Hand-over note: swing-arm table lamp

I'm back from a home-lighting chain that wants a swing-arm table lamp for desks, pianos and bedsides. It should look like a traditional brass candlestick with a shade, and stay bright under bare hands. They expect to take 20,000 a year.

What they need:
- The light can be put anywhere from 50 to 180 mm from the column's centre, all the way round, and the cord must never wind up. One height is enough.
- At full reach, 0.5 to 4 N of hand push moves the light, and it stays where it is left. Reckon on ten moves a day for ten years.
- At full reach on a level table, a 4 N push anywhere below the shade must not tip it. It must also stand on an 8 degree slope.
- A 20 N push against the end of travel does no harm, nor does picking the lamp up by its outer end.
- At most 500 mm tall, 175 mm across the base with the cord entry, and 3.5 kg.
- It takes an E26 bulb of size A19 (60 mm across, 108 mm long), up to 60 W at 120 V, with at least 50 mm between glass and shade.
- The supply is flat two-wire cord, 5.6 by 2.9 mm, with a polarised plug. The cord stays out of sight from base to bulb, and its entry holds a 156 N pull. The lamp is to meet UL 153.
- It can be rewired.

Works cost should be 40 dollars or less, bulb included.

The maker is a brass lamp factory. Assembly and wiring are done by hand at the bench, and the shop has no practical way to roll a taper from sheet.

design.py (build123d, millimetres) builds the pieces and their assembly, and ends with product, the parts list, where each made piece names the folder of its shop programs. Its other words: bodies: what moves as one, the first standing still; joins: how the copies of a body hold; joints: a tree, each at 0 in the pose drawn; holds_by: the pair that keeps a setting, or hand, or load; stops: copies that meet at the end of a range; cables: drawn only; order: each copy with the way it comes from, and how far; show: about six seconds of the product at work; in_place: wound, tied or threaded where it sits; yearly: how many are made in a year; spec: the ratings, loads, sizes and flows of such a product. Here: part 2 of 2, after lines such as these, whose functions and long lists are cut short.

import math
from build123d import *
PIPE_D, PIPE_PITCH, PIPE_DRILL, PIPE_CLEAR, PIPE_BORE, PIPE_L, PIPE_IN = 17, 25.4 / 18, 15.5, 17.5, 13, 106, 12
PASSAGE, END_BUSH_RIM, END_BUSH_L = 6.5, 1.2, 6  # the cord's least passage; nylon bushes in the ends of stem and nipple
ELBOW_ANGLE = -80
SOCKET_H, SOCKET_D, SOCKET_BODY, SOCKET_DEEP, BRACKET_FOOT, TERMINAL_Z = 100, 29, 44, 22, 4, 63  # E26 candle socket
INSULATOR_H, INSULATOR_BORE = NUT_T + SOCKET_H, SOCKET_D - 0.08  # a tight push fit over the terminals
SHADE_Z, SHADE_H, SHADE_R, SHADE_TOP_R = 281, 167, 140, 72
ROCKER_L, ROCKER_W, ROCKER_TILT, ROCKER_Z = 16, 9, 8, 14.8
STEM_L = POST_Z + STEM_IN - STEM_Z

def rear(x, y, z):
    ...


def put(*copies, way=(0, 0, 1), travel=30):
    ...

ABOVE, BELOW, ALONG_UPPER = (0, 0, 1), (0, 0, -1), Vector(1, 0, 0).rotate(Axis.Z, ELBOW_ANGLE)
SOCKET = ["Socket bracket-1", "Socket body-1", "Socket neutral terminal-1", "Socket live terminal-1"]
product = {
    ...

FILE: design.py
    "order": [
        {"group": "lower", "steps": [{"put": ["Post hub-1"]}, put("Stem-1", way=BELOW), put("Lower arm-1", way=(1, 0, 0)), put("Elbow body-1", way=(1, 0, 0))]},
        {"group": "upper", "steps": [{"put": ["Swivel hub-1"]}, put("Upper arm-1", way=ALONG_UPPER), put("End block-1", way=ALONG_UPPER), put("Stop pin-1", way=BELOW), put("Thrust washer-1", way=BELOW)]},
        {"put": ["Collar-1"]},
        *[put(copy, way=BELOW, travel=PIPE_L + 20) for copy in ("Centre pipe-1", "Upper baluster-1", "Lower baluster-1", "Trumpet-1", "Base cover-1", "Weight-1", "Lock washer-1", "Pipe nut-1")],
        put("Post washer-1"), put("@lower", travel=STEM_L + 10),
        *[put(copy, way=BELOW) for copy in ("Shim ring-1", "Post spring-1", "Stop plate-1", "Nut washer-1", "Locknut-1", "End bush-1")],
        put("@upper"), put("Elbow spring-1"), put("Elbow screw-1"),
        put("Nipple-1"), put("Neck-1"), put("Drip dish-1"), put("Locknut-2"), put(*SOCKET), {"put": ["End bush-2"], "path": [(0, 0, END_BUSH_L + 2), ALONG_UPPER.rotate(Axis.Z, 90) * SOCKET_D]},
        # the cord, with plug and switch on it, is knotted behind the bushing, fed round one corner at a time and connected here, while the caps are off
        put("Cord bushing-1", way=rear(0, 1, 0)), put("Switch base-1", "Switch cover-1", "Switch rocker-1"), put("Plug body-1", "Plug blades-1"),
        put("Socket insulator-1", travel=INSULATOR_H + 10), put("Candle sleeve-1", travel=INSULATOR_H + 10),
        put("Cap-1", "Hub cap-1"), put("Cap-2", "Cap-3", way=BELOW), put("Bottom disc-1", way=BELOW), put("Foot ring-1", way=BELOW),
        put("Bulb-1"),
        {"group": "shade", "steps": [
            {"put": ["Top ring-1"]}, put("Bulb clip-1", "Bulb clip-2", way=BELOW), put("Shade liner-1", travel=SHADE_H + 10), put("Shade cloth-1", travel=SHADE_H + 10),
            {"put": ["Top binding-1"], "in_place": "wound"}, put("Bottom ring-1", way=BELOW), {"put": ["Bottom binding-1"], "in_place": "wound"}]},
        put("@shade", travel=SHADE_H),
    ],
    "show": [
        {"move": {"switch": 2 * ROCKER_TILT}, "seconds": 0.4}, {"light": True, "seconds": 0.6},
        {"move": {"elbow": -ELBOW_ANGLE}, "seconds": 1.2}, {"move": {"post": -120, "elbow": 170}, "seconds": 2}, {"move": {"post": 0, "elbow": 0}, "seconds": 2},
    ],
    # 60 W is the largest bulb allowed; the loads are the lamp's own weight, taken at the head
    "spec": {"volts": 120, "watts": 60, "size": [None, None, 450], "grams": 3120,
             "loads": [{"on": "End block-1", "newtons": 27, "way": ABOVE}, {"joint": "post", "newton_metres": 5}, {"joint": "elbow", "newton_metres": 2.5}]},
}
